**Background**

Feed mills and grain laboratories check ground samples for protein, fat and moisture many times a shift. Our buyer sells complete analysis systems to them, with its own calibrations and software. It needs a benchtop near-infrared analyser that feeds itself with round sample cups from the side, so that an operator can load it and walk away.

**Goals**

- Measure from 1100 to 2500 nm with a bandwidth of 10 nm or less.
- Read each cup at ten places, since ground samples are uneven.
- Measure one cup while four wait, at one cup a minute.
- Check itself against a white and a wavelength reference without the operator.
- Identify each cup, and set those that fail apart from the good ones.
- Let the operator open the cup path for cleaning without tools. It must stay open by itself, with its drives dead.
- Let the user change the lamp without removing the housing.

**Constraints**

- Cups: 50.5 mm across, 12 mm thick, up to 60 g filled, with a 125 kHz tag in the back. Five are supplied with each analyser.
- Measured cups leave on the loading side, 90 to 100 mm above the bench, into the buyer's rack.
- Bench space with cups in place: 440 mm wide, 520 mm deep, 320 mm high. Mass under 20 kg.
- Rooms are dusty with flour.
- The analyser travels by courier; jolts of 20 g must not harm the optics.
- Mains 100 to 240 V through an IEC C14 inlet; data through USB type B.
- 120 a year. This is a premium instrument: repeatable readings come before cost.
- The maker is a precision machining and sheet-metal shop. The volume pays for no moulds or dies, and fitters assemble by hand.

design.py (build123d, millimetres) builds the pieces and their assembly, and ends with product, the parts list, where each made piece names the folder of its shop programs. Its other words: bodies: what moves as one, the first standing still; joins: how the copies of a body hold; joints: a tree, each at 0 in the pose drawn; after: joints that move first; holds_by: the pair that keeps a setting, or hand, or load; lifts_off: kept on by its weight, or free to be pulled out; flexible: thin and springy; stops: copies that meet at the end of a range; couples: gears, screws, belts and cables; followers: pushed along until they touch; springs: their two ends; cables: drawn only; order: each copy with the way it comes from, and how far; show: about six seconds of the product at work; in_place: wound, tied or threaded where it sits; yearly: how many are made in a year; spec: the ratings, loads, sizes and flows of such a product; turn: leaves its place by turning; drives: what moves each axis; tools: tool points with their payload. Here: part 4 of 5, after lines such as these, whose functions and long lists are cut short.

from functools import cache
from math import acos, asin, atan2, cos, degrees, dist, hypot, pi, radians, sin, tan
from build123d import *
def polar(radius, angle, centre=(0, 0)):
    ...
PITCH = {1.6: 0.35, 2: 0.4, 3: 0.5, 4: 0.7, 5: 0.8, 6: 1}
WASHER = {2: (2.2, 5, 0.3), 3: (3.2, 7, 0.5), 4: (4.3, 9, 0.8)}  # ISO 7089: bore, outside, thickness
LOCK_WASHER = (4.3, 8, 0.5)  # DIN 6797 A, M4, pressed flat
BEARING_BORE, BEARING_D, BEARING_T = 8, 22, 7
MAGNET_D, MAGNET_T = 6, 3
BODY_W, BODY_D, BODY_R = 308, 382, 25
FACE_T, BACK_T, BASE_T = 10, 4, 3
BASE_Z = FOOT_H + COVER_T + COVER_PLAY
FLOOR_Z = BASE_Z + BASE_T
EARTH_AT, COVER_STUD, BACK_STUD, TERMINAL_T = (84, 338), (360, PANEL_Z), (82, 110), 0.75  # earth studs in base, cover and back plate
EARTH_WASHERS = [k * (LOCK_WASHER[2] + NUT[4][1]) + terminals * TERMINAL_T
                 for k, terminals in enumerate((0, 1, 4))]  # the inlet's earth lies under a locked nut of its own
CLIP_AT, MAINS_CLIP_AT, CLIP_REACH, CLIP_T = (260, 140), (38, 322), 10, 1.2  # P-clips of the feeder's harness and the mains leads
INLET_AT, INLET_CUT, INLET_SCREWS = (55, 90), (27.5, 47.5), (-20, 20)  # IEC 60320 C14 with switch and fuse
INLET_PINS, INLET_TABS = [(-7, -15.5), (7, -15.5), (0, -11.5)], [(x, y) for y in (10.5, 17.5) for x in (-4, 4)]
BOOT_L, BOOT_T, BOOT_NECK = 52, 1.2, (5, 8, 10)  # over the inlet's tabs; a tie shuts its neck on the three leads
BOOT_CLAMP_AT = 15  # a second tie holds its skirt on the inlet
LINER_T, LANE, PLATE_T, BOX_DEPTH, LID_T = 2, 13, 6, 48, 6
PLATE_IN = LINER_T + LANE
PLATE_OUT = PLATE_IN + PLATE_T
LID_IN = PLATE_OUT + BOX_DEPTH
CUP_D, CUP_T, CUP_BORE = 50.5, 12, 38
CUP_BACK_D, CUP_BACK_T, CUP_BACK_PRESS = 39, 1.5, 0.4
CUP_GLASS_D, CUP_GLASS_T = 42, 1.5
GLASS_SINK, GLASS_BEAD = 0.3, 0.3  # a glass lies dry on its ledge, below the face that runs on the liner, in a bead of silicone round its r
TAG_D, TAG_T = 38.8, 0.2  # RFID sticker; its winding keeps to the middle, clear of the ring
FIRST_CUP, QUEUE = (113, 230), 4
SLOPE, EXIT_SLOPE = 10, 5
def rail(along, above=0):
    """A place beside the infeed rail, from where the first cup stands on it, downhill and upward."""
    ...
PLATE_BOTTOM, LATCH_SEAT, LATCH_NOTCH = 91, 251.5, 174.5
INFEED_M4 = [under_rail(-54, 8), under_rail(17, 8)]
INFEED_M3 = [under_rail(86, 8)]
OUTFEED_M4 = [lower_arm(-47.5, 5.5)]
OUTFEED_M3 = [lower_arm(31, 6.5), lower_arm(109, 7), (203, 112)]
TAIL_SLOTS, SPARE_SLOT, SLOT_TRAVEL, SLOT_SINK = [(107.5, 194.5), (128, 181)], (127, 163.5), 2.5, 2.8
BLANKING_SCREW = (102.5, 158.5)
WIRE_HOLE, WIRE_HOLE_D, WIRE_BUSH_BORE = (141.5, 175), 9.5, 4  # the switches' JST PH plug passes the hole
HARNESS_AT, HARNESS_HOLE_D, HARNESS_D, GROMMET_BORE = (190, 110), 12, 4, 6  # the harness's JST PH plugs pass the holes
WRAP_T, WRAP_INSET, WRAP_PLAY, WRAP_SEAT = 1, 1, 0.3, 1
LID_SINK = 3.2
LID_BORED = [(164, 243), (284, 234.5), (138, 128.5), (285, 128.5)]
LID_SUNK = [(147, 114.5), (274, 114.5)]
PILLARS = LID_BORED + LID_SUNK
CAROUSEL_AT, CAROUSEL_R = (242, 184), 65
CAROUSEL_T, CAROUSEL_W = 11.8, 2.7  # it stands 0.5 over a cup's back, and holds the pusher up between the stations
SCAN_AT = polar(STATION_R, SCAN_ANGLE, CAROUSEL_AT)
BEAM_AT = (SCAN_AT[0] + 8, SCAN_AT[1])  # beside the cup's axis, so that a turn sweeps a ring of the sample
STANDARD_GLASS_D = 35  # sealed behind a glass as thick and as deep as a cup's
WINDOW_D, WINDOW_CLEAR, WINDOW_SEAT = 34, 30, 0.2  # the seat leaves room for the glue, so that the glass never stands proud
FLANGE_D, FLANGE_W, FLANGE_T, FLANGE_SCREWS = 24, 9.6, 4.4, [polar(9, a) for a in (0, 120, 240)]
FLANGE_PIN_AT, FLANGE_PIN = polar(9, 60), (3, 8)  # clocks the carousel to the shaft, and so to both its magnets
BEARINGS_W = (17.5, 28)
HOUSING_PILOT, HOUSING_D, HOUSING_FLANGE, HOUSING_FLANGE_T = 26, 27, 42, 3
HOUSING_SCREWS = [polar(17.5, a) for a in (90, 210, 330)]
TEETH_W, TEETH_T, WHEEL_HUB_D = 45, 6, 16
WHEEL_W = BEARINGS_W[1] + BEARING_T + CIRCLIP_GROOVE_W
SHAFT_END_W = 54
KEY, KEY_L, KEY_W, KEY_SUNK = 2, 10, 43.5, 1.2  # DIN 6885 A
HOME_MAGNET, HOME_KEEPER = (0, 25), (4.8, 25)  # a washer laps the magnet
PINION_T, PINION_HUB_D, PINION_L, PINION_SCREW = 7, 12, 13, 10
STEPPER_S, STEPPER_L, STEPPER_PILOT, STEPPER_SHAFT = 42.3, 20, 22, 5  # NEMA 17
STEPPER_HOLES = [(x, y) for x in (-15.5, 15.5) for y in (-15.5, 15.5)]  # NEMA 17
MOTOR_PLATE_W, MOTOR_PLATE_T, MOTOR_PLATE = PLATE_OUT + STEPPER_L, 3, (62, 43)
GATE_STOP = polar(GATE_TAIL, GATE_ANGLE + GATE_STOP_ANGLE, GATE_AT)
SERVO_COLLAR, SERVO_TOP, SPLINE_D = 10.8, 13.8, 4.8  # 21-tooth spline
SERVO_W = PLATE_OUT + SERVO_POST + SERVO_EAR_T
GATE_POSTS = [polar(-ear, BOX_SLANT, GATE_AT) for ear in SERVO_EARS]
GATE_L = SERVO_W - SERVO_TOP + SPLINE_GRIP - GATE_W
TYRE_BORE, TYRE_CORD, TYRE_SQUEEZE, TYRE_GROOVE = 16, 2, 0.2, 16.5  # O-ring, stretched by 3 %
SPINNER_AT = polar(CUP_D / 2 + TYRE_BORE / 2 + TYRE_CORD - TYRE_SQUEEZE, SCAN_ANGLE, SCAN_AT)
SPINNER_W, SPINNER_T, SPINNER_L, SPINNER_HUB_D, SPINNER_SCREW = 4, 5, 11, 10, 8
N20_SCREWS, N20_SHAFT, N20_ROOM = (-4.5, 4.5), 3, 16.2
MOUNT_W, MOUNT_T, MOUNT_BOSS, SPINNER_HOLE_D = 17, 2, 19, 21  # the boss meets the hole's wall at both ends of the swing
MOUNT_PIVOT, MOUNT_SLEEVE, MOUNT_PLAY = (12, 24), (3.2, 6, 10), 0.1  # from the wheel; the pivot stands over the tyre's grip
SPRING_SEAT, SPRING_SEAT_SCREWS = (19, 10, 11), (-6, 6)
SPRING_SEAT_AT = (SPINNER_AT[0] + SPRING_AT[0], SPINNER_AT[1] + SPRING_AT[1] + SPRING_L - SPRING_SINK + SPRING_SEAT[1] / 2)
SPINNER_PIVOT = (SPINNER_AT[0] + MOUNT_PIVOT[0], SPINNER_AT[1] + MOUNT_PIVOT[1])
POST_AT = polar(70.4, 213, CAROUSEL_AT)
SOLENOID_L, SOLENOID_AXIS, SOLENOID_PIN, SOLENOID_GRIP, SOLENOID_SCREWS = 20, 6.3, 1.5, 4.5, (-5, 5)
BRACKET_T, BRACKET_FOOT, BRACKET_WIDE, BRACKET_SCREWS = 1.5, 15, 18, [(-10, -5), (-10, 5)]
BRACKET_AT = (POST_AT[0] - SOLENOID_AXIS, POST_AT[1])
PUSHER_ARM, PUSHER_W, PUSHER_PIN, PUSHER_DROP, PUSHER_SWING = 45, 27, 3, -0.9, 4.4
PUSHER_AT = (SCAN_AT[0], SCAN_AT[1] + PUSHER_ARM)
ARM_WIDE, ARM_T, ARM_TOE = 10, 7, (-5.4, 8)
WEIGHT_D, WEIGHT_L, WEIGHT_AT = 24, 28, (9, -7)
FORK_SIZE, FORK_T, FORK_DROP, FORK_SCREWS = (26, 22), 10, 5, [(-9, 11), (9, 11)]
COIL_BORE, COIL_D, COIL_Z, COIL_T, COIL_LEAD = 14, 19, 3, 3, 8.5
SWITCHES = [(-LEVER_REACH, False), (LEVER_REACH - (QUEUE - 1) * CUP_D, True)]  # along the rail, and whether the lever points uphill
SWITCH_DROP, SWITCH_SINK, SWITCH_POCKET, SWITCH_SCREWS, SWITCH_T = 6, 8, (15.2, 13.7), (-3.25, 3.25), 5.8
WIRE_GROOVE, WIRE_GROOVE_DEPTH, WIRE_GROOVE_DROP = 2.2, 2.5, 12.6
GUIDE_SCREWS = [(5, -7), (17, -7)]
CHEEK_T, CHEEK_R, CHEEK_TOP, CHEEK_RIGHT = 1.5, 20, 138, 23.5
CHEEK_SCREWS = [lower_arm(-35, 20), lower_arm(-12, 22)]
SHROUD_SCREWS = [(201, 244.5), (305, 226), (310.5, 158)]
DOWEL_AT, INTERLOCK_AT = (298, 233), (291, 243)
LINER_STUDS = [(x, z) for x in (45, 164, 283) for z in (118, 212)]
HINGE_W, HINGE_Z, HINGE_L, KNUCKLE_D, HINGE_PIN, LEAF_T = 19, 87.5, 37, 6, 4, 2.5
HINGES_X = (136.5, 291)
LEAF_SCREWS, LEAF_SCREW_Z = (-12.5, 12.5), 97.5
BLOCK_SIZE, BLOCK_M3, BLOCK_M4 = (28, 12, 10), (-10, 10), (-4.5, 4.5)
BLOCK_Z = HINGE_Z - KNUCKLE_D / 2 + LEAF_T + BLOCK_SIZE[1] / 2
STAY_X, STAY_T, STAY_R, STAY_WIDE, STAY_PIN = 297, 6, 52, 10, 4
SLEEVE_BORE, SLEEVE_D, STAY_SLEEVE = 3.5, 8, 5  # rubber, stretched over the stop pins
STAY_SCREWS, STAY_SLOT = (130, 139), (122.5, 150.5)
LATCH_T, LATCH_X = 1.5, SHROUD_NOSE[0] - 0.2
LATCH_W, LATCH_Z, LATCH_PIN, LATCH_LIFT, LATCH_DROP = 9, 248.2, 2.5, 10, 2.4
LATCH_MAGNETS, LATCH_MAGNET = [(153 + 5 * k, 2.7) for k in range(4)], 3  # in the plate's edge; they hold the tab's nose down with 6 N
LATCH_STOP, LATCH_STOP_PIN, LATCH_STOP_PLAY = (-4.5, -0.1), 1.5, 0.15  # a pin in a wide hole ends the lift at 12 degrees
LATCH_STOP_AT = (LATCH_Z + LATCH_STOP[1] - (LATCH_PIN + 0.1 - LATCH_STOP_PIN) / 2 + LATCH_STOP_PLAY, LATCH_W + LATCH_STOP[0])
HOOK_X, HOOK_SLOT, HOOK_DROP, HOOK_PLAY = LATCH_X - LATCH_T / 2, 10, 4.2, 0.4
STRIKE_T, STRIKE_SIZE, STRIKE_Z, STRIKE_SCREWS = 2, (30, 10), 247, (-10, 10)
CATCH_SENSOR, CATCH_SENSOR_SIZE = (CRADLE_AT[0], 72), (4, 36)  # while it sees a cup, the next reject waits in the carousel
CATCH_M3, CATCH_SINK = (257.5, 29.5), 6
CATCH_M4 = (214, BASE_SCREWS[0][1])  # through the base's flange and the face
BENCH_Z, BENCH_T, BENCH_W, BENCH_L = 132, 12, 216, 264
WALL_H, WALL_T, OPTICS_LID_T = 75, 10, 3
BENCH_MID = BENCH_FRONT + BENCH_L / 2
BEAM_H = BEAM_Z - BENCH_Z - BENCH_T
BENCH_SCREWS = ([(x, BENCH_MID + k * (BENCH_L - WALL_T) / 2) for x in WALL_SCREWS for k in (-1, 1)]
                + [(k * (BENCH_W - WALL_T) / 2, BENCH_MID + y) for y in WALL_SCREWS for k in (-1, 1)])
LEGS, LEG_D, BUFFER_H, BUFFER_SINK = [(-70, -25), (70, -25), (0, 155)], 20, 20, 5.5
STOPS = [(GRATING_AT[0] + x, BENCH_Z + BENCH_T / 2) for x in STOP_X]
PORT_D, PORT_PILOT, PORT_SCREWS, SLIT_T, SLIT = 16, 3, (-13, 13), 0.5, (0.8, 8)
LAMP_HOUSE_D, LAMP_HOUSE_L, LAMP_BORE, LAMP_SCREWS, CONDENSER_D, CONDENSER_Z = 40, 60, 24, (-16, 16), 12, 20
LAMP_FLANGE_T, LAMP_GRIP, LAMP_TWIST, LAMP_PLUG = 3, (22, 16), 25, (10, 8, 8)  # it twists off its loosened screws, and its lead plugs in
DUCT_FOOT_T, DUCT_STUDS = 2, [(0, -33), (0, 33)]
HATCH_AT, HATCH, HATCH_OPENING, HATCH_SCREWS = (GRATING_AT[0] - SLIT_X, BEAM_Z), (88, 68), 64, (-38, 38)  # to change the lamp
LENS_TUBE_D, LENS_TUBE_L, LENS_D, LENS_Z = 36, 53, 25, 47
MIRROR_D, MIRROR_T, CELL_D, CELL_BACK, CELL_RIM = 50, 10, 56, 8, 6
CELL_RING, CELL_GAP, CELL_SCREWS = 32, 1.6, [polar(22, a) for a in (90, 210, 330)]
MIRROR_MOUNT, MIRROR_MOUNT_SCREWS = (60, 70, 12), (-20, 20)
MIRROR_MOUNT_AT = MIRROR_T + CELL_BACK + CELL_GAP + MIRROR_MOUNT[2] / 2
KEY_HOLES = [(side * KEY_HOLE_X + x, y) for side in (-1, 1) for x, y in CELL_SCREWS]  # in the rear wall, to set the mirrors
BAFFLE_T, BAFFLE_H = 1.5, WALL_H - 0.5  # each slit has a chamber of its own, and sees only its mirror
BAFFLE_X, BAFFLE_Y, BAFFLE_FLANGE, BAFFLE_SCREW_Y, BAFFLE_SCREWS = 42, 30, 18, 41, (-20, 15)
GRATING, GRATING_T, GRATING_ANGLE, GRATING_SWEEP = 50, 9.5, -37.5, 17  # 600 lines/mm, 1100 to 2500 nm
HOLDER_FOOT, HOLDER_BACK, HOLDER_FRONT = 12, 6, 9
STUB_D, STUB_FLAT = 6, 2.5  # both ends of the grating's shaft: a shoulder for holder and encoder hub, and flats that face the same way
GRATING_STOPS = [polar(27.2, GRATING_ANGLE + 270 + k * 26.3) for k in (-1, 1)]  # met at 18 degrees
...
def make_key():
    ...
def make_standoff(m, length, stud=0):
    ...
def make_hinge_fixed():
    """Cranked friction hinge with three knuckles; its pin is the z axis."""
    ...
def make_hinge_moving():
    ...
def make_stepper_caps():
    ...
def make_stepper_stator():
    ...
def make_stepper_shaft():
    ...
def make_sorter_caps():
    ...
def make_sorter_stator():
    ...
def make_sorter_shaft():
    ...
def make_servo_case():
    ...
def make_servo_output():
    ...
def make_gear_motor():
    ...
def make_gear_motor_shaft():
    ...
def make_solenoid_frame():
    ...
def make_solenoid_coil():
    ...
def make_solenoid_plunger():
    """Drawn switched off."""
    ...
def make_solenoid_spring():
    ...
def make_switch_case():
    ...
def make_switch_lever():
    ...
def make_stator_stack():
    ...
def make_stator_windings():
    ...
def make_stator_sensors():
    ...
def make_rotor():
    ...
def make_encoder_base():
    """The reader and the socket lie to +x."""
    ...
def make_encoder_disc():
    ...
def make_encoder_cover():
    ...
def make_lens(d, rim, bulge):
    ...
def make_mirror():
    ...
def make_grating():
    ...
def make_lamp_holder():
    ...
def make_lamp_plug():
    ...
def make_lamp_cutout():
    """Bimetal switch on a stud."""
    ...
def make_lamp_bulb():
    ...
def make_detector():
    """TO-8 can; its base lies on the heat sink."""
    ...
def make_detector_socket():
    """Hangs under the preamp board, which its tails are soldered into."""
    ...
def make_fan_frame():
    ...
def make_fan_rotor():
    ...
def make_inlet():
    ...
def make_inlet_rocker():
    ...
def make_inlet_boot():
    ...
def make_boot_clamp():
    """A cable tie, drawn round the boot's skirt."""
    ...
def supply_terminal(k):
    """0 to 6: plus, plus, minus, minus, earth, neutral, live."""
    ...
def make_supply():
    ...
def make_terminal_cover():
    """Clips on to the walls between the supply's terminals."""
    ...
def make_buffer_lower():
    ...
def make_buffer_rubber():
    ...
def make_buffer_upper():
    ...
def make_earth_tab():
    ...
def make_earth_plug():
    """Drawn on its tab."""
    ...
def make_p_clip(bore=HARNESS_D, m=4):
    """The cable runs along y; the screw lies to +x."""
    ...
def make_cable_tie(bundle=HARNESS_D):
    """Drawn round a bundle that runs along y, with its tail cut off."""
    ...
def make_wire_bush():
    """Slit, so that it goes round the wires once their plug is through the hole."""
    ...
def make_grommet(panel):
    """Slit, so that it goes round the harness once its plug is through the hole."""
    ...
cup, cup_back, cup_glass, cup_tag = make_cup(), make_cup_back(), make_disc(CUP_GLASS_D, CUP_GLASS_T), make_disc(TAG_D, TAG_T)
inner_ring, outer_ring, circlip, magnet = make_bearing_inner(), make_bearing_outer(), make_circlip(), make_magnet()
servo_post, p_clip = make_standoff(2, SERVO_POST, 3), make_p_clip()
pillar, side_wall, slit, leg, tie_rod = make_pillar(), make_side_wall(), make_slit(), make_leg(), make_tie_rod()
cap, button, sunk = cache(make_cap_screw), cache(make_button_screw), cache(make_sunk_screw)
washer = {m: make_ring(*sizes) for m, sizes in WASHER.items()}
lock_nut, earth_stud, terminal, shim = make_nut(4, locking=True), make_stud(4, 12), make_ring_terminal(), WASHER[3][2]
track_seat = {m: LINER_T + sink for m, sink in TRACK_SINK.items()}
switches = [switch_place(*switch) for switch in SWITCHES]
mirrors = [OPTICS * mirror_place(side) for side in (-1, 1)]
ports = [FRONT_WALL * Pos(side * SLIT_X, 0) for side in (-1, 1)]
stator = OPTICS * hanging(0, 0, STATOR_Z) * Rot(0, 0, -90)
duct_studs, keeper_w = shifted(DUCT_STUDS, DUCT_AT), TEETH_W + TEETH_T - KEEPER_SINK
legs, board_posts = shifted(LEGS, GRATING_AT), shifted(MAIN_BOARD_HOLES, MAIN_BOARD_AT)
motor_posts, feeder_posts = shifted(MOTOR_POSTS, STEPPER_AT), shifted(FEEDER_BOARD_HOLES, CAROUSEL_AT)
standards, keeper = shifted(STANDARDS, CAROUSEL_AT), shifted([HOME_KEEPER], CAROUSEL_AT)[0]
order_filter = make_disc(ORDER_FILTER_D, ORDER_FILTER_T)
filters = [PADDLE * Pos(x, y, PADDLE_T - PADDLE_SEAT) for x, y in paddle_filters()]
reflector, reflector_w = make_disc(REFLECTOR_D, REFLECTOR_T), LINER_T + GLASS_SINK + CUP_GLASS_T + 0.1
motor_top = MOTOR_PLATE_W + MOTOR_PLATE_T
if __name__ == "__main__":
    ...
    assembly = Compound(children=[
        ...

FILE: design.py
        *[Pos(x, y, FLOOR_Z + DUCT_FOOT_T) * washer[4] for x, y in duct_studs],  # Duct washer
        *[Pos(x, y, FLOOR_Z + DUCT_FOOT_T + WASHER[4][2]) * lock_nut for x, y in duct_studs],  # Duct nut
        # face
        front() * make_liner(),  # Liner-1
        *[inward(x, z, LINER_T) * make_stud(3, 18) for x, z in LINER_STUDS],  # Liner stud
        *[inward(x, z, -FACE_T) * washer[3] for x, z in LINER_STUDS],  # Liner washer
        *[inward(x, z, -FACE_T - shim) * make_nut(3, locking=True) for x, z in LINER_STUDS],  # Liner nut
        front(*HATCH_AT) * make_lamp_hatch(),  # Lamp hatch-1
        *[front(HATCH_AT[0] + dx, HATCH_AT[1], LINER_T) * sunk(3, 8) for dx in HATCH_SCREWS],  # Hatch screw
        front(*BEAM_AT, -WINDOW_SEAT) * make_disc(WINDOW_D, LINER_T),  # Scan window-1
        front(*HARNESS_AT) * make_grommet(FACE_T),  # Face grommet-1
        inward(*INTERLOCK_AT) * make_disc(6, 18, 0.5),  # Interlock switch-1
        inward(HOOK_X, STRIKE_Z, -FACE_T) * make_strike(),  # Strike-1
        *[inward(HOOK_X + dx, STRIKE_Z, -FACE_T - STRIKE_T) * cap(3, 8) for dx in STRIKE_SCREWS],  # Strike screw
        *[front(x, BLOCK_Z) * make_hinge_block() for x in HINGES_X],  # Hinge block
        *[inward(x + dx, BLOCK_Z, -FACE_T) * cap(4, 16) for x in HINGES_X for dx in BLOCK_M4],  # Hinge block screw
        *[edgewise(x, HINGE_Z, HINGE_W) * make_hinge_fixed() for x in HINGES_X],  # Hinge fixed leaf
        *[hanging(x + dx, -BLOCK_SIZE[2] / 2, HINGE_Z - KNUCKLE_D / 2) * button(3, 8) for x in HINGES_X for dx in BLOCK_M3],  # Fixed leaf screw
        front() * make_catch(),  # Reject catch-1
        front(*CATCH_M3, PLATE_OUT - CATCH_SINK) * cap(3, 20),  # Catch front screw-1
        inward(*CATCH_M4, -FACE_T - BASE_T) * cap(4, 20),  # Catch inner screw-1
        inward(*CATCH_SENSOR, -0.5) * make_disc(*CATCH_SENSOR_SIZE, 0.3),  # Catch sensor-1
        # electrics
        SUPPLY * make_supply(),  # Power supply-1
        SUPPLY * make_terminal_cover(),  # Terminal cover-1
        *[hanging(x, y, BASE_Z) * sunk(3, 5) for x, y in supply_screws()],  # Supply screw
        Pos(*EARTH_AT, BASE_Z) * make_stud(4, 20),  # Earth stud-1
        *[Pos(*EARTH_AT, FLOOR_Z + dz) * make_lock_washer() for dz in EARTH_WASHERS],  # Earth lock washer
        *[Pos(*EARTH_AT, FLOOR_Z + dz + LOCK_WASHER[2]) * make_nut(4) for dz in EARTH_WASHERS],  # Earth nut
        *[place * terminal for place in EARTH_TERMINALS + BOND_TERMINALS[1:]],  # Earth terminal
        BOND_TERMINALS[0] * make_earth_tab(),  # Earth tab-1
        BOND_TERMINALS[0] * make_earth_plug(),  # Earth plug-1
        *[place * earth_stud for place in BOND_STUDS],  # Panel earth stud
        *[place * Pos(0, 0, -WASHER[4][2]) * washer[4] for place in BOND_TERMINALS],  # Panel earth washer
        *[place * Pos(0, 0, TERMINAL_T) * lock_nut for place in BOND_TERMINALS],  # Panel earth nut
        CLIPS[0] * p_clip,  # Harness clip-1
        CLIPS[1] * p_clip,  # Mains clip-1
        *[stud * earth_stud for stud in CLIP_STUDS],  # Clip stud
        *[stud * Pos(0, 0, BASE_T + 2 * CLIP_T) * washer[4] for stud in CLIP_STUDS],  # Clip washer
        *[stud * Pos(0, 0, BASE_T + 2 * CLIP_T + WASHER[4][2]) * lock_nut for stud in CLIP_STUDS],  # Clip nut
        INLET * make_inlet(),  # Mains inlet-1
        INLET * make_inlet_rocker(),  # Mains rocker-1
        INLET * make_inlet_boot(),  # Inlet boot-1
        INLET * Pos(0, 0, -BOOT_CLAMP_AT) * make_boot_clamp(),  # Boot clamp-1
        INLET * Location((0, 0, 3.5 - BOOT_L - BOOT_NECK[2]), (-90, 0, 0)) * make_cable_tie(BOOT_NECK[1]),  # Boot tie-1
        *[INLET * Pos(x, 0, 3) * sunk(3, 8) for x in INLET_SCREWS],  # Inlet screw
        FAN * make_fan_frame(),  # Fan frame-1
        FAN * make_fan_rotor(),  # Fan rotor-1
        *[inward(x, z, -BODY_D) * sunk(4, 16) for x, z in FAN_HOLES],  # Fan screw
        *[front(x, z, BACK_T + 4 - BODY_D) * lock_nut for x, z in FAN_HOLES],  # Fan nut
        *[Pos(x, y, FLOOR_Z) * make_standoff(3, MAIN_BOARD_POST) for x, y in board_posts],  # Main board post
        *[hanging(x, y, BASE_Z) * sunk(3, 8) for x, y in board_posts],  # Main post screw
        Pos(*MAIN_BOARD_AT, MAIN_BOARD_Z) * make_main_board(),  # Main board-1
        *[Pos(x, y, MAIN_BOARD_Z + BOARD_T) * cap(3, 6) for x, y in board_posts],  # Main board screw
        # detector
        HEAD * make_detector_head(),  # Detector head-1
        *[inward(x, z, HEAD_SINK - FACE_T - HEAD_L) * cap(4, 40) for x, z in shifted(HEAD_SCREWS, BEAM_AT)],  # Detector head screw
        DETECTOR * Pos(0, 0, -COLLECTOR_SEAT - DRILL_CONE * (DETECTOR_BORE - COLLECTOR_D)) * make_lens(COLLECTOR_D, 1.5, 4),  # Collecting lens-1
        DETECTOR * make_detector(),  # Detector-1
        DETECTOR * make_heat_sink(),  # Heat sink-1
        *[DETECTOR * Pos(0, y, SINK_BASE) * cap(3, 12) for y in SINK_SCREWS],  # Heat sink screw
        *[PREAMP_PLACE * Pos(x, y, -PREAMP_POST) * make_standoff(3, PREAMP_POST, 6) for x, y in PREAMP_HOLES],  # Preamp post
        PREAMP_PLACE * make_preamp_board(),  # Preamp board-1
        PREAMP_PLACE * make_detector_socket(),  # Detector socket-1
        *[PREAMP_PLACE * Pos(x, y, BOARD_T) * cap(3, 5) for x, y in PREAMP_HOLES],  # Preamp screw
        SCREEN * Pos(0, 0, -SCREEN_T) * make_screen_lid(),  # Screen lid-1
        SCREEN * Pos(*SCREEN_SCREWS[0]) * cap(3, 6),  # Screen lid screw-1
        LEAD_CLIP * make_p_clip(2 * LEAD_D, 3),  # Detector lead clip-1
        SCREEN * Pos(*SCREEN_SCREWS[1], 2 * CLIP_T) * washer[3],  # Lead clip washer-1
        SCREEN * Pos(*SCREEN_SCREWS[1], 2 * CLIP_T + shim) * cap(3, 10),  # Lead clip screw-1
        # monochromator
        *[Pos(x, y, FLOOR_Z) * leg for x, y in legs],  # Bench leg
        *[hanging(x, y, BASE_Z) * button(5, 12) for x, y in legs],  # Leg screw
        *[Pos(x, y, BENCH_Z - BUFFER_H) * make_buffer_lower() for x, y in legs],  # Buffer stud
        *[Pos(x, y, BENCH_Z - BUFFER_H) * make_buffer_rubber() for x, y in legs],  # Buffer rubber
        *[Pos(x, y, BENCH_Z - BUFFER_H) * make_buffer_upper() for x, y in legs],  # Buffer plate
        *[Pos(x, y, BENCH_Z + BENCH_T - BUFFER_SINK) * cap(6, 12) for x, y in legs],  # Buffer screw
        *[inward(x, z, -FACE_T) * make_front_stop() for x, z in STOPS],  # Front transit stop
        *[front(x, z) * sunk(6, 20) for x, z in STOPS],  # Front stop screw
        *[front(x, z, BACK_T - BODY_D) * make_rear_stop() for x, z in STOPS],  # Rear transit stop
        *[inward(x, z, -BODY_D) * button(4, 8) for x, z in STOPS],  # Rear stop screw
        OPTICS * make_bench(),  # Optical bench-1
        FRONT_WALL * make_slit_wall(),  # Slit wall-1
        REAR_WALL * make_rear_wall(),  # Rear wall-1
        *[REAR_WALL * Pos(x, y) * make_set_screw(6, 6) for x, y in KEY_HOLES],  # Key hole plug
        *[OPTICS * edgewise(k * BENCH_W / 2, BENCH_T + BEAM_H, -BENCH_MID) * Rot(0, 90 + 90 * k, 0) * side_wall for k in (-1, 1)],  # Side wall
        OPTICS * Pos(0, 0, BENCH_T) * make_entrance_baffle(),  # Entrance baffle-1
        OPTICS * Pos(0, 0, BENCH_T) * make_exit_baffle(),  # Exit baffle-1
        *[OPTICS * Location((k * (BENCH_W / 2 - WALL_T - BAFFLE_T), BAFFLE_SCREW_Y, BENCH_T + BEAM_H + z), (0, -90 * k, 0)) * button(3, 6)
          for k in (-1, 1) for z in BAFFLE_SCREWS],  # Baffle screw
        *[OPTICS * hanging(x, y, 0) * cap(4, 20) for x, y in BENCH_SCREWS],  # Wall screw
        OPTICS * Pos(0, 0, BENCH_T + WALL_H) * make_optics_lid(),  # Optics lid-1
        *[OPTICS * Pos(x, y, BENCH_T + WALL_H + OPTICS_LID_T) * cap(3, 8) for x, y in BENCH_SCREWS],  # Optics lid screw
        *[port * hanging(0, 0, -WALL_T) * slit for port in ports],  # Slit
        *[ports[1] * hanging(x, 0, -WALL_T - SLIT_T) * button(3, 16) for x in PORT_SCREWS],  # Slit screw
        *[ports[0] * hanging(x, 0, -WALL_T - SLIT_T) * button(3, 25) for x in PORT_SCREWS],  # Lamp house screw
        ports[0] * make_lamp_spacer(),  # Lamp spacer-1
        ports[0] * make_lamp_house(),  # Lamp house-1
        ports[0] * Pos(0, 0, CONDENSER_Z) * make_lens(CONDENSER_D, 1.5, 2.84),  # Condenser lens-1
        LAMP * make_lamp_holder(),  # Lamp holder-1
        LAMP * make_lamp_bulb(),  # Lamp bulb-1
        *[LAMP * Pos(x, 0, LAMP_FLANGE_T) * cap(3, 8) for x in LAMP_SCREWS],  # Lamp screw
        LAMP_SOCKET * make_lamp_plug(),  # Lamp plug-1
        LAMP_CUTOUT * make_lamp_cutout(),  # Lamp cut-out-1
        ports[1] * make_lens_tube(),  # Lens tube-1
        ports[1] * Pos(0, 0, LENS_Z) * make_lens(LENS_D, 1.7, 3.22),  # Exit lens-1
        *[place * Pos(0, 0, -MIRROR_T) * make_mirror() for place in mirrors],  # Mirror
        *[place * Pos(0, 0, -MIRROR_T - CELL_BACK) * make_mirror_cell() for place in mirrors],  # Mirror cell
        *[place * Pos(0, 0, -MIRROR_T - CELL_BACK - CELL_GAP / 2) * make_o_ring(CELL_RING, 2) for place in mirrors],  # Cell O-ring
        *[place * Pos(0, 0, -MIRROR_MOUNT_AT) * make_mirror_mount() for place in mirrors],  # Mirror mount
        *[place * hanging(x, y, -MIRROR_MOUNT_AT - MIRROR_MOUNT[2] / 2) * cap(3, 20) for place in mirrors for x, y in CELL_SCREWS],  # Cell screw
        *[OPTICS * hanging(x, y, 0) * washer[4] for x, y in mirror_screws()],  # Mirror mount washer
        *[OPTICS * hanging(x, y, -WASHER[4][2]) * cap(4, 20) for x, y in mirror_screws()],  # Mirror mount screw
        PADDLE * make_paddle(),  # Filter paddle-1
        filters[0] * order_filter,  # Long-wave order filter-1
        filters[1] * order_filter,  # Short-wave order filter-1
        PADDLE * Pos(*PADDLE_FLAG, PADDLE_T - PADDLE_SEAT) * make_disc(PADDLE_MAGNET, PADDLE_MAGNET, 0.15),  # Paddle magnet-1

        PADDLE * Location((0, -SORTER_FLAT - 4, PADDLE_SCREW), (90, 0, 0)) * make_set_screw(3, 4),  # Paddle set screw-1
        SORTER * make_sorter_caps(),  # Paddle stepper-1
        SORTER * make_sorter_stator(),  # Paddle stepper stator-1
        SORTER * make_sorter_shaft(),  # Paddle stepper shaft-1
        *[SORTER * Pos(x, y, WALL_T - SORTER_SINK) * cap(2, 8) for x, y in SORTER_HOLES],  # Paddle stepper screw
        *[PADDLE * Pos(x, y, -PADDLE_GAP - PADDLE_PIN[1] / 2) * make_dowel(*PADDLE_PIN) for x, y in PADDLE_PINS],  # Paddle stop pin
        PADDLE * hanging(*PADDLE_FLAG, -PADDLE_GAP) * make_disc(*PADDLE_SENSOR, 0.3),  # Paddle sensor-1
        # grating drive
        OPTICS * make_drive_housing(),  # Drive housing-1
        *[OPTICS * Pos(x, y, BENCH_T - 3.2) * cap(3, 16) for x, y in DRIVE_SCREWS],  # Drive housing screw
        *[OPTICS * Pos(0, 0, z) * outer_ring for z in DRIVE_BEARINGS],  # Grating bearing outer
        *[OPTICS * Pos(0, 0, z) * inner_ring for z in DRIVE_BEARINGS],  # Grating bearing inner
        OPTICS * Pos(0, 0, DRIVE_BEARINGS[0] + BEARING_T) * make_wave_washer(),  # Wave washer-1
        OPTICS * Rot(0, 0, GRATING_ANGLE) * make_grating_shaft(),  # Grating shaft-1
        OPTICS * Pos(0, 0, DRIVE_BEARINGS[1] + BEARING_T) * circlip,  # Grating circlip-1
        stator * make_stator_stack(),  # Grating stator-1
        stator * make_stator_windings(),  # Grating windings-1
        stator * make_stator_sensors(),  # Grating Hall board-1
        stator * make_rotor(),  # Grating rotor-1
        OPTICS * Pos(0, 0, -DRIVE_L) * make_drive_cap(),  # Drive cap-1
        *[OPTICS * hanging(x, y, -DRIVE_L - CAP_T) * cap(3, 8) for x, y in CAP_SCREWS],  # Drive cap screw
        ENCODER * make_encoder_base(),  # Grating encoder-1
        ENCODER * make_encoder_disc(),  # Grating encoder disc-1
        ENCODER * Location((STUB_FLAT + 3, 0, ENCODER_SCREW_Z), (0, 90, 0)) * make_set_screw(3, 3),  # Encoder set screw-1
        ENCODER * make_encoder_cover(),  # Grating encoder cover-1
        *[ENCODER * Pos(x, y, ENCODER_BASE_T) * cap(3, 6) for x, y in ENCODER_SCREWS],  # Encoder screw
        HOLDER * make_grating_holder(),  # Grating holder-1
        HOLDER * Pos(0, 0, HOLDER_FOOT) * make_grating(),  # Grating-1
        HOLDER * Location((0, STUB_FLAT + 5, HOLDER_FOOT / 2), (-90, 0, 0)) * make_set_screw(4, 5),  # Holder set screw-1
        *[OPTICS * Pos(x, y, 4) * make_dowel(4, 20) for x, y in GRATING_STOPS],  # Grating stop pin
        *[OPTICS * Pos(x, y, BENCH_T) * make_ring(SLEEVE_BORE, SLEEVE_D, 12) for x, y in GRATING_STOPS],  # Grating stop buffer
        # feeder: plate and box
        front(w=PLATE_IN) * make_main_plate(),  # Main plate-1
        front(*HARNESS_AT, PLATE_OUT) * make_grommet(PLATE_T),  # Plate grommet-1
        front(*HARNESS_AT, PLATE_OUT + 3.4) * Rot(90, 0, 0) * make_cable_tie(),  # Harness tie-1
        front(*WIRE_HOLE, PLATE_OUT) * make_wire_bush(),  # Wire bush-1
        front(*BLANKING_SCREW, PLATE_OUT) * make_set_screw(3, 5),  # Blanking screw-1
        *[front(x, z, PLATE_OUT) * pillar for x, z in PILLARS],  # Pillar
        *[inward(x, z, PLATE_IN) * sunk(3, 12) for x, z in PILLARS],  # Pillar screw
        front(w=PLATE_OUT - WRAP_SEAT) * make_wrap(),  # Wrap-1
        front(w=LID_IN) * make_lid(),  # Lid-1
        *[front(x, z, LID_IN + LID_T - LID_SINK) * cap(3, 8) for x, z in LID_BORED],  # Lid cap screw
        *[front(x, z, LID_IN + LID_T) * sunk(3, 12) for x, z in LID_SUNK],  # Lid sunk screw
        *[edgewise(x, HINGE_Z, HINGE_W) * make_hinge_moving() for x in HINGES_X],  # Hinge moving leaf
        *[inward(x + dx, LEAF_SCREW_Z, PLATE_IN - LEAF_T) * button(3, 8) for x in HINGES_X for dx in LEAF_SCREWS],  # Moving leaf screw
        edgewise(STAY_X + STAY_T / 2, HINGE_Z, HINGE_W) * make_stay(),  # Stay-1
        STAY_TIP * Pos(0, 0, -STAY_T / 2 - STAY_SLEEVE) * make_dowel(STAY_PIN, STAY_T + 2 * STAY_SLEEVE),  # Stay pin-1
        *[STAY_TIP * Pos(0, 0, z) * make_ring(SLEEVE_BORE, SLEEVE_D, STAY_SLEEVE) for z in (STAY_T / 2, -STAY_T / 2 - STAY_SLEEVE)],  # Stay buffer
        *[front(STAY_X, z, PLATE_OUT) * cap(3, 25) for z in STAY_SCREWS],  # Stay screw
        # feeder: lane
        front(w=LINER_T) * make_infeed_track(),  # Infeed track-1
        front(w=LINER_T) * make_outfeed_track(),  # Outfeed track-1
        front(w=LINER_T) * make_shroud(),  # Shroud-1
        *[inward(x, z, track_seat[3]) * cap(3, 12) for x, z in INFEED_M3 + OUTFEED_M3 + SHROUD_SCREWS],  # Track screw
        *[inward(x, z, track_seat[4]) * cap(4, 12) for x, z in INFEED_M4 + OUTFEED_M4],  # Arm screw
        *[front(x, z, PLATE_OUT - SLOT_SINK) * cap(3, 10) for x, z in TAIL_SLOTS],  # Tail screw
        GUIDE * make_infeed_guide(),  # Infeed guide-1
        *[GUIDE * hanging(x, y, 0) * button(3, 8) for x, y in GUIDE_SCREWS],  # Infeed guide screw
        front(w=LINER_T - CHEEK_T) * make_outfeed_guide(),  # Outfeed guide-1
        *[inward(x, z, LINER_T - CHEEK_T) * button(3, 8) for x, z in CHEEK_SCREWS],  # Outfeed guide screw
        *[place * make_switch_case() for place in switches],  # Infeed switch
        *[place * make_switch_lever() for place in switches],  # Infeed switch lever
        *[front(*rail(along + ds, -SWITCH_DROP), PLATE_IN - SWITCH_SINK + SWITCH_T) * cap(1.6, 10)
          for along, _ in SWITCHES for ds in SWITCH_SCREWS],  # Switch screw
        front(*DOWEL_AT, 0.3) * make_dowel(4, 10),  # Locating dowel-1
        front(*INTERLOCK_AT, LINER_T + 0.3) * magnet,  # Interlock magnet-1
        edgewise(LATCH_X, LATCH_Z, LATCH_W) * make_latch(),  # Latch-1
        edgewise(LATCH_X - LATCH_T - 0.1, LATCH_Z, LATCH_W) * make_latch_pin(),  # Latch pin-1
        edgewise(LATCH_X - LATCH_T - 0.1, *LATCH_STOP_AT) * hanging(0, 0, 0) * make_dowel(LATCH_STOP_PIN, 8),  # Latch stop pin-1
        *[hanging(x, -PLATE_IN - z, LATCH_SEAT - 0.1) * make_disc(LATCH_MAGNET, LATCH_MAGNET, 0.15) for x, z in LATCH_MAGNETS],  # Latch magnet
        # feeder: carousel
        front(*CAROUSEL_AT, PLATE_IN) * make_bearing_housing(),  # Bearing housing-1
        *[front(x, z, PLATE_OUT + HOUSING_FLANGE_T) * cap(3, 8) for x, z in shifted(HOUSING_SCREWS, CAROUSEL_AT)],  # Bearing housing screw
        *[front(*CAROUSEL_AT, w) * outer_ring for w in BEARINGS_W],  # Carousel bearing outer
        *[front(*CAROUSEL_AT, w) * inner_ring for w in BEARINGS_W],  # Carousel bearing inner
        front(*CAROUSEL_AT, BEARINGS_W[0] + BEARING_T) * make_bearing_spacer(),  # Bearing spacer-1
        front(*CAROUSEL_AT, PLATE_IN) * make_felt_ring(),  # Felt ring-1
        front(*CAROUSEL_AT, FLANGE_W) * make_carousel_shaft(),  # Carousel shaft-1
        *[front(*CAROUSEL_AT, w + 0.05) * circlip for w in (BEARINGS_W[1] + BEARING_T, TEETH_W + TEETH_T)],  # Carousel circlip
        front(*CAROUSEL_AT, KEY_W) * Pos(BEARING_BORE / 2 - KEY_SUNK, 0) * make_key(),  # Key-1
        front(*CAROUSEL_AT, WHEEL_W) * make_gear_wheel(),  # Gear wheel-1
        front(*shifted([HOME_MAGNET], CAROUSEL_AT)[0], keeper_w - MAGNET_T) * magnet,  # Home magnet-1
        front(*keeper, keeper_w) * washer[2],  # Keeper washer-1
        front(*keeper, keeper_w + WASHER[2][2]) * cap(2, 4),  # Keeper screw-1
        front(*CAROUSEL_AT, SHAFT_END_W - MAGNET_T) * magnet,  # Encoder magnet-1
        front(*CAROUSEL_AT, CAROUSEL_W) * make_carousel(),  # Carousel-1
        inward(*shifted([FLANGE_PIN_AT], CAROUSEL_AT)[0], FLANGE_W + FLANGE_T) * make_dowel(*FLANGE_PIN),  # Carousel pin-1
        *[inward(x, z, FLANGE_W + FLANGE_T - 8) * cap(3, 8) for x, z in shifted(FLANGE_SCREWS, CAROUSEL_AT)],  # Carousel screw
        *[front(x, z, LINER_T) * make_standard_cell() for x, z in standards],  # Standard cell
        front(*standards[0], reflector_w) * reflector,  # White standard-1
        front(*standards[1], reflector_w) * reflector,  # Wavelength standard-1
        *[front(x, z, LINER_T + GLASS_SINK) * make_disc(STANDARD_GLASS_D, CUP_GLASS_T) for x, z in standards],  # Standard glass
        STEPPER * make_stepper_caps(),  # Stepper-1
        STEPPER * make_stepper_stator(),  # Stepper stator-1
        STEPPER * make_stepper_shaft(),  # Stepper shaft-1
        PINION * make_pinion(),  # Pinion-1
        PINION * Location((STEPPER_SHAFT / 2 - 0.5 + 4, 0, PINION_SCREW), (0, 90, 0)) * make_set_screw(3, 4),  # Pinion set screw-1
        STEPPER * make_motor_plate(),  # Motor plate-1
        *[STEPPER * Pos(x, y, MOTOR_PLATE_T) * sunk(3, 6) for x, y in STEPPER_HOLES],  # Stepper screw
        *[front(x, z, PLATE_OUT) * make_standoff(3, STEPPER_L, 5) for x, z in motor_posts],  # Motor post
        *[front(x, z, motor_top) * cap(3, 8) for x, z in motor_posts[2:]],  # Motor plate screw
        *[front(x, z, motor_top) * make_standoff(3, FEEDER_BOARD_W - motor_top, 6) for x, z in feeder_posts[:2]],  # Short board post
        *[front(x, z, PLATE_OUT) * make_standoff(3, FEEDER_BOARD_W - PLATE_OUT, 5) for x, z in feeder_posts[2:]],  # Long board post
        front(*CAROUSEL_AT, FEEDER_BOARD_W) * make_feeder_board(),  # Feeder board-1
        *[front(x, z, FEEDER_BOARD_W + BOARD_T) * cap(3, 6) for x, z in feeder_posts],  # Feeder board screw
        # feeder: gate
        GATE * make_gate(),  # Gate-1
        GATE * hanging(0, 0, GATE_L - 10) * cap(2, 10),  # Gate screw-1
        inward(*GATE_STOP, PLATE_OUT - 0.5) * make_dowel(3, 10),  # Gate stop pin-1
        GATE_SERVO * make_servo_case(),  # Gate servo-1
        GATE_SERVO * make_servo_output(),  # Gate servo output-1
        *[front(x, z, PLATE_OUT) * servo_post for x, z in GATE_POSTS],  # Gate servo post
        *[front(x, z, SERVO_W) * cap(2, 6) for x, z in GATE_POSTS],  # Gate servo screw
        # feeder: spinner
        front(*SPINNER_AT, SPINNER_W) * make_spinner_wheel(),  # Spinner wheel-1
        front(*SPINNER_AT, SPINNER_W + SPINNER_T / 2) * make_o_ring(TYRE_BORE, TYRE_CORD),  # Spinner tyre-1
        front(*SPINNER_AT, SPINNER_W) * Location((SPINNER_HUB_D / 2, 0, SPINNER_SCREW), (0, 90, 0)) * make_set_screw(3, 4),  # Spinner set screw-1
        N20 * make_gear_motor(),  # Spinner motor-1
        N20 * make_gear_motor_shaft(),  # Spinner motor shaft-1
        front(*SPINNER_AT, MOUNT_W) * make_spinner_mount(),  # Spinner mount-1
        *[N20 * Pos(x, 0, MOUNT_T) * cap(1.6, 3) for x in N20_SCREWS],  # Spinner motor screw
        front(*SPINNER_PIVOT, PLATE_OUT) * make_ring(*MOUNT_SLEEVE),  # Spinner pivot sleeve-1
        front(*SPINNER_PIVOT, PLATE_OUT + MOUNT_SLEEVE[2]) * washer[3],  # Spinner pivot washer-1
        front(*SPINNER_PIVOT, PLATE_OUT + MOUNT_SLEEVE[2] + shim) * cap(3, 16),  # Spinner mount screw-1
        SPRING * make_spinner_spring(),  # Spinner spring-1
        front(*SPRING_SEAT_AT, PLATE_OUT) * make_spring_seat(),  # Spring seat-1
        *[front(*SPRING_SEAT_AT, PLATE_OUT + SPRING_SEAT[2]) * Pos(x, 0) * cap(3, 16) for x in SPRING_SEAT_SCREWS],  # Spring seat screw
        # feeder: reject post
        front(*POST_AT, PLATE_IN) * make_post(),  # Reject post-1
        front(*POST_AT, PLATE_IN) * make_post_bush(),  # Post bush-1
        SOLENOID * make_solenoid_frame(),  # Solenoid-1
        SOLENOID * make_solenoid_coil(),  # Solenoid coil-1
        SOLENOID * make_solenoid_plunger(),  # Solenoid plunger-1
        SOLENOID * make_solenoid_spring(),  # Solenoid spring-1
        front(*BRACKET_AT, PLATE_OUT) * make_solenoid_bracket(),  # Solenoid bracket-1
        *[SOLENOID * hanging(x, 0, -BRACKET_T) * cap(2, 3) for x in SOLENOID_SCREWS],  # Solenoid screw
        *[front(x, z, PLATE_OUT + BRACKET_T) * cap(3, 6) for x, z in shifted(BRACKET_SCREWS, BRACKET_AT)],  # Bracket screw
        # feeder: pusher
        front(*PUSHER_AT, PLATE_OUT) * make_pusher_fork(),  # Pusher fork-1
        *[front(x, z, PLATE_OUT + FORK_T) * washer[3] for x, z in shifted(FORK_SCREWS, PUSHER_AT)],  # Fork washer
        *[front(x, z, PLATE_OUT + FORK_T + shim) * cap(3, 16) for x, z in shifted(FORK_SCREWS, PUSHER_AT)],  # Fork screw
        PUSHER * Pos(0, 0, -12) * make_dowel(PUSHER_PIN, 24),  # Pusher pin-1
        PUSHER * make_pusher_arm(),  # Pusher arm-1
        PUSHER * Location((*WEIGHT_AT, 0), (0, 90, 0)) * make_pusher_weight(),  # Pusher weight-1
        PUSHER * Location((4 - ARM_T / 2, WEIGHT_AT[1], 0), (0, -90, 0)) * cap(3, 16),  # Weight screw-1
        front(*SCAN_AT, LINER_T + CUP_T) * make_pusher_shoe(),  # Pusher shoe-1
        front(*SCAN_AT, LINER_T + CUP_T + COIL_Z) * make_ring(COIL_BORE, COIL_D, COIL_T),  # RFID coil-1
        front(*SCAN_AT, PUSHER_W + ARM_T / 2) * washer[3],  # Shoe washer-1
        front(*SCAN_AT, PUSHER_W + ARM_T / 2 + shim) * cap(3, 14),  # Shoe screw-1
        # cups: four wait on the rail, the fifth is at the window
        *[place * cup for place in CUPS[:2] + CUPS[3:]],  # Cup
        CUPS[2] * cup,  # Black cup-1
        *[place * Pos(0, 0, GLASS_SINK) * cup_glass for place in CUPS],  # Cup glass
        *[place * Pos(0, 0, CUP_T - CUP_BACK_T - TAG_T) * cup_back for place in CUPS],  # Cup back
        *[place * Pos(0, 0, CUP_T - TAG_T) * cup_tag for place in CUPS],  # Cup tag
    ])


# ---------------------------------------------------------------- product
OUTSIDE, INSIDE, ABOVE, BELOW, LEFT, RIGHT = [0, -1, 0], [0, 1, 0], [0, 0, 1], [0, 0, -1], [-1, 0, 0], [1, 0, 0]
AL, SHEET_AL, SS, SS_BAR, POM = "aluminium 6061-T6", "aluminium 5052-H32", "stainless steel 304", "stainless steel 303", "acetal (POM)"
BLACK, BLUE, TEAL, RED, POWDER = "#262628 anodised", "#1c4a7c anodised", "#176b8c anodised", "#ea2f4c anodised", "#262628 paint"
BRIGHT, STEEL = "aluminium", "stainless steel"
VELVET = "#141415 paint"  # matt carbon-black optical paint; unlike dyed anodise it is black out to 2500 nm


def at(x, z, w=0):
    return [x, -w, z]


def way(place, x=0, y=0, z=1):
    return [round(a - b, 3) for a, b in zip(point(place, x, y, z), point(place))]


def made(material, finish, *names, **more):
    return {name: {"folder": name.lower().replace(" ", "_"), "material": material, "finish": finish, **more} for name in names}


def standard(size, *names, finish=STEEL):
    return {name: {"bought": size, "finish": finish} for name in names}


def unit(bought, *parts):
    """parts: (name, material, finish, grams), and a dict of further words if there are any."""
    return {name: {"bought": bought, "material": material, "finish": finish, "grams": grams, **(more[0] if more else {})}
            for name, material, finish, grams, *more in parts}


def threads(m, start, end, places=((0, 0),), male=False):
    return [{"male": male, "d": m, "pitch": PITCH[m], "from": [x, y, start], "to": [x, y, end]} for x, y in places]


def standoff(m, length, stud, grams, *names):
    depth = min(6 if m == 3 else 4, length - 1.5)
    return unit(f"male-female hexagon standoff M{m} x {length} + {stud}, {1.5 * m + 1:g} across flats, brass",
                *[(name, "brass", "brass", grams, {"threads": threads(m, 0, -stud, male=True) + threads(m, length, length - depth)})
                  for name in names])


def servo(name):
    return unit("hobby servo micro 13 g, metal gears, 0.18 N m, with potentiometer", (name, "pa6, glass-filled", "black plastic", 12.7),
                (f"{name} output", "brass", "brass", 0.7, {"threads": threads(2, SERVO_TOP, SERVO_TOP - 4)}))


def copies(*kinds):
    """'Pillar', 6, 'Lid' gives Pillar-1 to Pillar-6 and Lid-1."""
    names = []
    for kind in kinds:
        if isinstance(kind, int):
            names += [f"{names[-1][:-2]}-{k}" for k in range(2, kind + 1)]
        else:
            names.append(kind if kind[-1].isdigit() else f"{kind}-1")
    return names


def put(side, travel, *kinds):
    return {"put": [name.replace("-1", "") if name.startswith("@") else name for name in copies(*kinds)], "from": side, "travel": travel}


def group(name, first, *steps):
    return {"group": name, "steps": [{"put": copies(*first)}, *steps]}


def cable(d, colour, body, *points):
    """Through the points on one body; a body's name among them starts the next."""
    route = []
    for item in points:
        if isinstance(item, str):
            body = item
        else:
            route.append((body, list(item)))
    through = []
    for k, (body, here) in enumerate(route):
        heading = sum(((Vector(*b) - Vector(*a)).normalized() for (_, a), (_, b) in zip(route[max(k - 1, 0):k + 1], route[max(k, 1):k + 2])), Vector())
        through.append([body, here, [round(value, 3) for value in heading.normalized()]])
    return {"d": d, "finish": f"{colour} plastic", "through": through}


def into_feeder_board(socket):
    x, z = shifted([FEEDER_SOCKETS[socket]], CAROUSEL_AT)[0]
    dx, dz = (0, -1) if socket in ("harness", "stepper") else (-1, 0)
    return [at(x + out * dx, z + out * dz, FEEDER_BOARD_W + BOARD_T + 2.2) for out in (3, -3)]


def into_main_board(socket, aside=0):
    x, y = shifted([MAIN_SOCKETS[socket]], MAIN_BOARD_AT)[0]
    return [[x, y + aside, MAIN_BOARD_Z + BOARD_T + up] for up in (10, 1)]


def from_preamp(socket, aside):
    """Out through the screen's lid, and down through the clip."""
    (x, y), over = PREAMP_SOCKETS[socket], CLIP_T + LEAD_D
    return [point(PREAMP_PLACE, x, y, BOARD_T + 1), point(SCREEN, x, y, 3), point(SCREEN, x, y + 3.5, 9), point(SCREEN, x, y + 11, 11.5),
            *[point(LEAD_CLIP, aside, along, over + up) for along, up in ((11, 4), (5.5, 0), (0, 0), (-6, 0), (-14, 0))]]


def into_supply(terminal):
    x, y = supply_terminal(terminal)
    return [point(SUPPLY, x + out, y, 20.6) for out in (16, 0)]


def off_tab(tab):
    return [point(INLET, *tab, z) for z in (-31, -36)]


def through_boot(tab, x, y):
    return [*off_tab(tab), *[point(INLET, x, y, -BOOT_L - z) for z in (0, BOOT_NECK[2] / 2, BOOT_NECK[2] + 2)]]


def mains_lead(k):
    """Live or neutral: from the switch through the boot's neck and the clip on the base to the supply."""
    y = 2 * k - 1
    return [*through_boot(INLET_TABS[2 + k], y, 0.6), [51 - y, 306 + y, 87], [38, 300 + y, 77], [22 + y, 307, 58], [16 + y, 319 + y, 41],
            *[point(CLIPS[1], y, along, CLIP_T + HARNESS_D / 2 + up) for along, up in ((15, 2), (6, 0), (0, 0), (-6, 0))],
            [53 + 3 * k, 324 + 3 * k, 31], [61 + 8 * k, 325 + 3 * k, 40], *into_supply(6 - k)]


def switch_wires(k, w):
    start = rail(SWITCHES[k][0], -SWITCH_DROP - 5.5)
    line = [rail(along, -WIRE_GROOVE_DROP) for along in ((-128, -70, -24, -14) if k else ())]
    turn = wire_groove()[2]
    slope = [[a + (b - a) * share for a, b in zip(wire_groove()[1], turn)] for share in (0.15, 0.5, 0.9)]
    x, z = WIRE_HOLE[0], WIRE_HOLE[1] + (0.6 if k else -0.6)
    return [at(*start, w - 2), *[at(*place, w) for place in line + slope], at(turn[0] + 3, turn[1], w), at(x - 4, turn[1], w),
            at(x, z, PLATE_IN + 2.5), at(x, z, PLATE_OUT + 4), at(x + 5, z - 9, 40), at(165, 159.5 + k, 56), at(195, 156.5 + k, 60)]


def cup_parts(k):
    ring = "Black cup-1" if k == 3 else f"Cup-{k if k < 3 else k - 1}"
    return [ring, f"Cup glass-{k}", f"Cup back-{k}", f"Cup tag-{k}"]


def cup_group(k):
    ring, glass, back, tag = cup_parts(k)
    return group(f"cup {k}".replace(str(k), "abcde"[k - 1]), [ring], put(INSIDE, 5, glass), put(OUTSIDE, 5, back), put(OUTSIDE, 3, tag))


def mirror_group(k):
    normal = way(mirror_place(2 * k - 3))
    behind = [-value for value in normal]
    return group(f"mirror {'ab'[k - 1]}", [f"Mirror cell-{k}"], put(normal, 10, f"Mirror-{k}"), put(behind, 5, f"Cell O-ring-{k}"),
                 put(behind, 10, f"Mirror mount-{k}"), put(behind, 25, *[f"Cell screw-{3 * k - n}" for n in range(3)]))


DOWNHILL, OFF_RAIL = at(*polar(1, -SLOPE)), at(*polar(1, 90 - SLOPE))
ADVANCE = 47.6  # the queue rolls on until its first cup meets the carousel's rim
ROLL = -degrees(2 * ADVANCE / CUP_D)

FLOATING = ("white standard", "wavelength standard")  # the pusher seats them at the window, as it does a cup
ORDER_FILTERS = ("Long-wave order filter", "Short-wave order filter")
QUEUE_CUPS = [f"cup {k}" for k in range(1, QUEUE + 1)]
ROLL_OUT = 28  # from its seat in the recess, until the sample lies on the outfeed
CUP_TURN = 9 * 36 * CUP_D / (TYRE_BORE + 2 * TYRE_CORD)  # of the spinner, for the nine steps between a cup's ten readings

product = {
    "name": "Benchtop NIR analyser with side loader for sample cups",
    "yearly": 120,
    "pieces": {
        **made(AL, BLUE, "Main plate"),
        **made(AL, TEAL, "Lid", "Side panel", "Cup"),
        **made(AL, RED, "Reject catch"),
        **made(AL, BRIGHT, "Shroud", "Pillar", "Bearing housing", "Spinner wheel", "Spring seat", "Pusher fork", "Stay", "Tie rod",
               "Bench leg", "Front transit stop", "Rear transit stop", "Cover block", "Drive housing", "Drive cap", "Heat sink"),
        **made(AL, BLACK, "Face plate", "Hinge block", "Lamp house", "Lens tube", "Detector head", "Standard cell"),
        **made(AL, VELVET, "Optical bench", "Slit wall", "Rear wall", "Side wall", "Mirror cell", "Mirror mount", "Grating holder", "Filter paddle"),
        **made(SHEET_AL, VELVET, "Optics lid", "Entrance baffle", "Exit baffle"),
        **made(SHEET_AL, POWDER, "Cover", "Back plate"),
        **made(SHEET_AL, BLACK, "Outfeed guide"),
        **made(SHEET_AL, BRIGHT, "Motor plate", "Solenoid bracket", "Filter frame", "Screen lid"),
        **made("steel DC01", "zinc steel", "Base"),
        **made(SS, STEEL, "Wrap", "Liner", "Lamp hatch", "Infeed guide", "Strike"),
        **made(SS, "blackened steel", "Slit"),
        **made("stainless steel 430", STEEL, "Latch"),
        **made(SS_BAR, STEEL, "Carousel shaft", "Pinion", "Reject post", "Latch pin", "Grating shaft", "Bearing spacer"),
        **made(SS, STEEL, "Spinner spring"),
        **made(POM, "black plastic", "Infeed track", "Outfeed track", "Carousel", "Gate", "Pusher arm", "Spinner mount"),
        **made("phenolic laminate", "#6b4226 plastic", "Lamp spacer"),
        **made("PA12", "dark grey plastic", "Lamp duct"),
        **made(POM, "white plastic", "Gear wheel", "Post bush", "Pusher shoe"),
        **made("brass C360", "brass", "Pusher weight"),
        **made("felt", "light grey felt", "Felt ring"),
        **made("foam", "dark grey foam", "Filter mat"),
        **made("FR4", "green", "Feeder board", "Main board", "Preamp board"),
        **made(AL, "#111113 anodised", "Black cup", folder="cup"),
        **made("card", "white card", "Cup back", flexible=True),  # it dishes as it is pressed into the ring
        **unit("fused silica window 42 x 1.5", ("Cup glass", "glass", "clear", 4.6)),
        **unit("self-adhesive RFID label 39, white, 125 kHz, with an 18 mm winding", ("Cup tag", "paper", "#f4f6f8 paint", 0.2)),
        # screws, nuts and pins
        **standard("ISO4762 M1.6x3", "Spinner motor screw"),
        **standard("ISO4762 M1.6x10", "Switch screw"),
        **standard("ISO4762 M2x3", "Solenoid screw"),
        **standard("ISO4762 M2x4", "Keeper screw"),
        **standard("ISO4762 M2x6", "Gate servo screw"),
        **standard("ISO4762 M2x8", "Paddle stepper screw", finish="blackened steel"),
        **standard("ISO4762 M2x10", "Gate screw"),
        **standard("ISO4762 M3x5", "Preamp screw"),
        **standard("ISO4762 M3x6", "Main board screw", "Feeder board screw", "Encoder screw", "Bracket screw", "Screen lid screw"),
        **standard("ISO4762 M3x8", "Strike screw", "Optics lid screw", "Lamp screw", "Drive cap screw",
                   "Bearing housing screw", "Carousel screw", "Motor plate screw"),
        **standard("ISO4762 M3x8", "Lid cap screw", finish="blackened steel"),
        **standard("ISO4762 M3x10", "Lead clip screw", "Tail screw"),
        **standard("ISO4762 M3x12", "Track screw", "Heat sink screw"),
        **standard("ISO4762 M3x14", "Shoe screw"),
        **standard("ISO4762 M3x16", "Fork screw", "Weight screw", "Spinner mount screw", "Spring seat screw"),
        **standard("ISO4762 M3x16", "Drive housing screw", finish="blackened steel"),
        **standard("ISO4762 M3x20", "Cell screw", "Catch front screw", finish="blackened steel"),
        **standard("ISO4762 M3x25", "Stay screw"),
        **standard("ISO4762 M4x8", "Face screw"),
        **standard("ISO4762 M4x12", "Arm screw", finish="blackened steel"),
        **standard("ISO4762 M4x16", "Hinge block screw"),
        **standard("ISO4762 M4x20", "Wall screw", "Mirror mount screw", "Catch inner screw"),
        **standard("ISO4762 M4x40", "Detector head screw"),
        **standard("ISO4762 M6x12", "Buffer screw", finish="blackened steel"),
        **standard("ISO7380 M3x6", "Baffle screw", finish="blackened steel"),
        **standard("ISO7380 M3x8", "Fixed leaf screw", "Moving leaf screw", "Infeed guide screw", "Outfeed guide screw", "Filter frame screw"),
        **standard("ISO7380 M3x16", "Slit screw", finish="blackened steel"),
        **standard("ISO7380 M3x25", "Lamp house screw", finish="blackened steel"),
        **standard("ISO7380 M4x8", "Rear stop screw"),
        **standard("ISO7380 M4x8", "Cover screw", finish="blackened steel"),
        **standard("ISO7380 M4x12", "Back screw", "Cover block screw"),
        **standard("ISO7380 M5x12", "Foot screw", "Leg screw"),
        **standard("ISO10642 M3x5", "Supply screw"),
        **standard("ISO10642 M3x6", "Stepper screw"),
        **standard("ISO10642 M3x8", "Main post screw", "Inlet screw", "Hatch screw"),
        **standard("ISO10642 M3x12", "Pillar screw", "Lid sunk screw", finish="blackened steel"),
        **standard("ISO10642 M4x16", "Fan screw"),
        **standard("ISO10642 M4x20", "Tie rod screw"),
        **standard("ISO10642 M6x20", "Front stop screw"),
        **standard("ISO4026 M3x3", "Encoder set screw"),
        **standard("ISO4026 M3x4", "Pinion set screw", "Spinner set screw", "Paddle set screw"),
        **standard("ISO4026 M3x5", "Blanking screw"),
        **standard("ISO4026 M4x5", "Holder set screw"),
        **standard("ISO4026 M6x6", "Key hole plug", finish="blackened steel"),
        **standard("ISO4032 M4", "Earth nut"),
        **standard("ISO10511 M3", "Liner nut"),
        **standard("ISO10511 M4", "Fan nut", "Panel earth nut", "Clip nut", "Duct nut"),
        **standard("ISO7089 M2", "Keeper washer"),
        **standard("ISO7089 M3", "Liner washer", "Fork washer", "Shoe washer", "Spinner pivot washer", "Lead clip washer"),
        **standard("ISO7089 M4", "Panel earth washer", "Clip washer", "Duct washer", "Mirror mount washer"),
        **unit("toothed lock washer M4, DIN 6797 A, 4.3 x 8 x 0.5", ("Earth lock washer", "spring steel", "zinc steel", 0.11)),
        **standard("CLINCH M3", "Clinch nut"),
        **standard("CLINCH M4", "Flange nut"),
        **standard("CLINCH M5", "Foot nut"),
        **standard("STUD M3x18", "Liner stud"),
        **standard("STUD M4x12", "Panel earth stud", "Clip stud", "Duct stud"),
        **standard("STUD M4x20", "Earth stud"),
        **standard("ISO2338 1.5x8", "Latch stop pin"),
        **standard("ISO2338 3x8", "Carousel pin"),
        **standard("ISO2338 3x10", "Gate stop pin"),
        **standard("ISO2338 3x12", "Paddle stop pin"),
        **standard("ISO2338 3x24", "Pusher pin"),
        **standard("ISO2338 4x8", "Cover pin"),
        **standard("ISO2338 4x10", "Locating dowel"),
        **standard("ISO2338 4x16", "Stay pin"),
        **standard("ISO2338 4x20", "Grating stop pin"),
        **standard("BEARING 608", "Carousel bearing inner", "Carousel bearing outer", "Grating bearing inner", "Grating bearing outer"),
        **standard("MAGNET 6x3", "Home magnet", "Interlock magnet", finish="nickel"),
        **standard("MAGNET 3x3", "Latch magnet", "Paddle magnet", finish="nickel"),
        **unit("encoder magnet 6 x 3, magnetised across its diameter", ("Encoder magnet", "neodymium", "nickel", 0.63)),
        **unit("round spacer M3 x 3, bore 3.2, outside 6, nylon", ("Filter spacer", "pa6", "white plastic", 0.07)),
        **unit("round spacer M3 x 10, bore 3.2, outside 6, aluminium", ("Spinner pivot sleeve", "aluminium", BRIGHT, 0.55)),
        **standard("ORING 16x2", "Spinner tyre", finish="black rubber"),
        **standard("ORING 32x2", "Cell O-ring", finish="black rubber"),
        **unit("knurled thumb screw M3 x 10, with collar, head 9.5 x 7.5",
               ("Thumb screw", SS_BAR, STEEL, 2.9, {"threads": threads(3, 0, -10, male=True)})),
        **unit("shaft circlip DIN 471 8 x 0.8, groove 7.6 x 0.9",
               *[(name, "spring steel", "blackened steel", 0.24, {"flexible": True}) for name in ("Carousel circlip", "Grating circlip")]),
        **unit("wave spring washer for bearing 608, 21.6 x 17.8 x 0.3, 30 N", ("Wave washer", "spring steel", STEEL, 0.28, {"flexible": True})),
        **unit("round-ended feather key 2 x 2 x 10, DIN 6885 form A", ("Key", "steel C45", STEEL, 0.3)),
        **standoff(2, 10, 3, 1.2, "Gate servo post"),
        **standoff(3, 6, 6, 1.4, "Preamp post"),
        **standoff(3, 12, 6, 2.7, "Short board post"),
        **standoff(3, 20, 5, 4.5, "Motor post"),
        **standoff(3, 35, 5, 7.8, "Long board post"),
        **unit("hexagon standoff M3 x 25, female-female, 5.5 across flats, brass",
               ("Main board post", "brass", "brass", 4.8, {"threads": threads(3, 0, 8) + threads(3, MAIN_BOARD_POST, MAIN_BOARD_POST - 8)})),
        # drives and sensors
        **unit("hybrid stepper motor NEMA 17, 20 long, 1 A a phase, 0.14 N m, 5 mm shaft with flat",
               ("Stepper", "die-cast aluminium", BRIGHT, 34.4, {"threads": threads(3, 0, -4.5, STEPPER_HOLES)}),
               ("Stepper stator", "laminated steel", "black paint", 91.7), ("Stepper shaft", SS_BAR, STEEL, 3.8)),
        **servo("Gate servo"),
        **unit("hybrid stepper motor NEMA 8, 28 long, 0.2 A a phase, 0.016 N m, 4 mm shaft with flat",
               ("Paddle stepper", "die-cast aluminium", BRIGHT, 7.7, {"threads": threads(2, 0, -2.5, SORTER_HOLES)}),
               ("Paddle stepper stator", "laminated steel", "black paint", 50.5), ("Paddle stepper shaft", SS_BAR, STEEL, 1.8)),
        **unit("Hall switch in a smooth barrel 4 x 16, 5 V, open collector", ("Paddle sensor", "pbt", "black plastic", 0.5)),
        **unit("micro metal gear motor N20, 12 V, 100 rpm, encoder",
               ("Spinner motor", "steel", "zinc steel", 10.5, {"threads": threads(1.6, 0, -1.5, [(x, 0) for x in N20_SCREWS])}),
               ("Spinner motor shaft", "steel", STEEL, 1.5)),
        **unit("push solenoid 12 V, 3 W, frame 20 x 12 x 11, stroke 4, long pin, return spring",
               ("Solenoid", "zinc steel", "zinc steel", 4.5, {"threads": threads(2, 0, 1, [(x, 0) for x in SOLENOID_SCREWS])}),
               ("Solenoid coil", "copper wire", "copper", 5.7), ("Solenoid plunger", "nickel-plated steel", STEEL, 2.2),
               ("Solenoid spring", "spring steel", STEEL, 0.06, {"flexible": True})),
        **unit("frameless brushless motor kit, stator 40, stack 8, rotor bore 17, 24 V, 0.1 N m, with Hall sensors",
               ("Grating stator", "laminated silicon steel", "steel", 29.5), ("Grating windings", "copper, potted", "copper", 30),
               ("Grating Hall board", "glass-epoxy board", "green", 1.5), ("Grating rotor", "steel ring with neodymium magnets", "nickel", 22.4)),
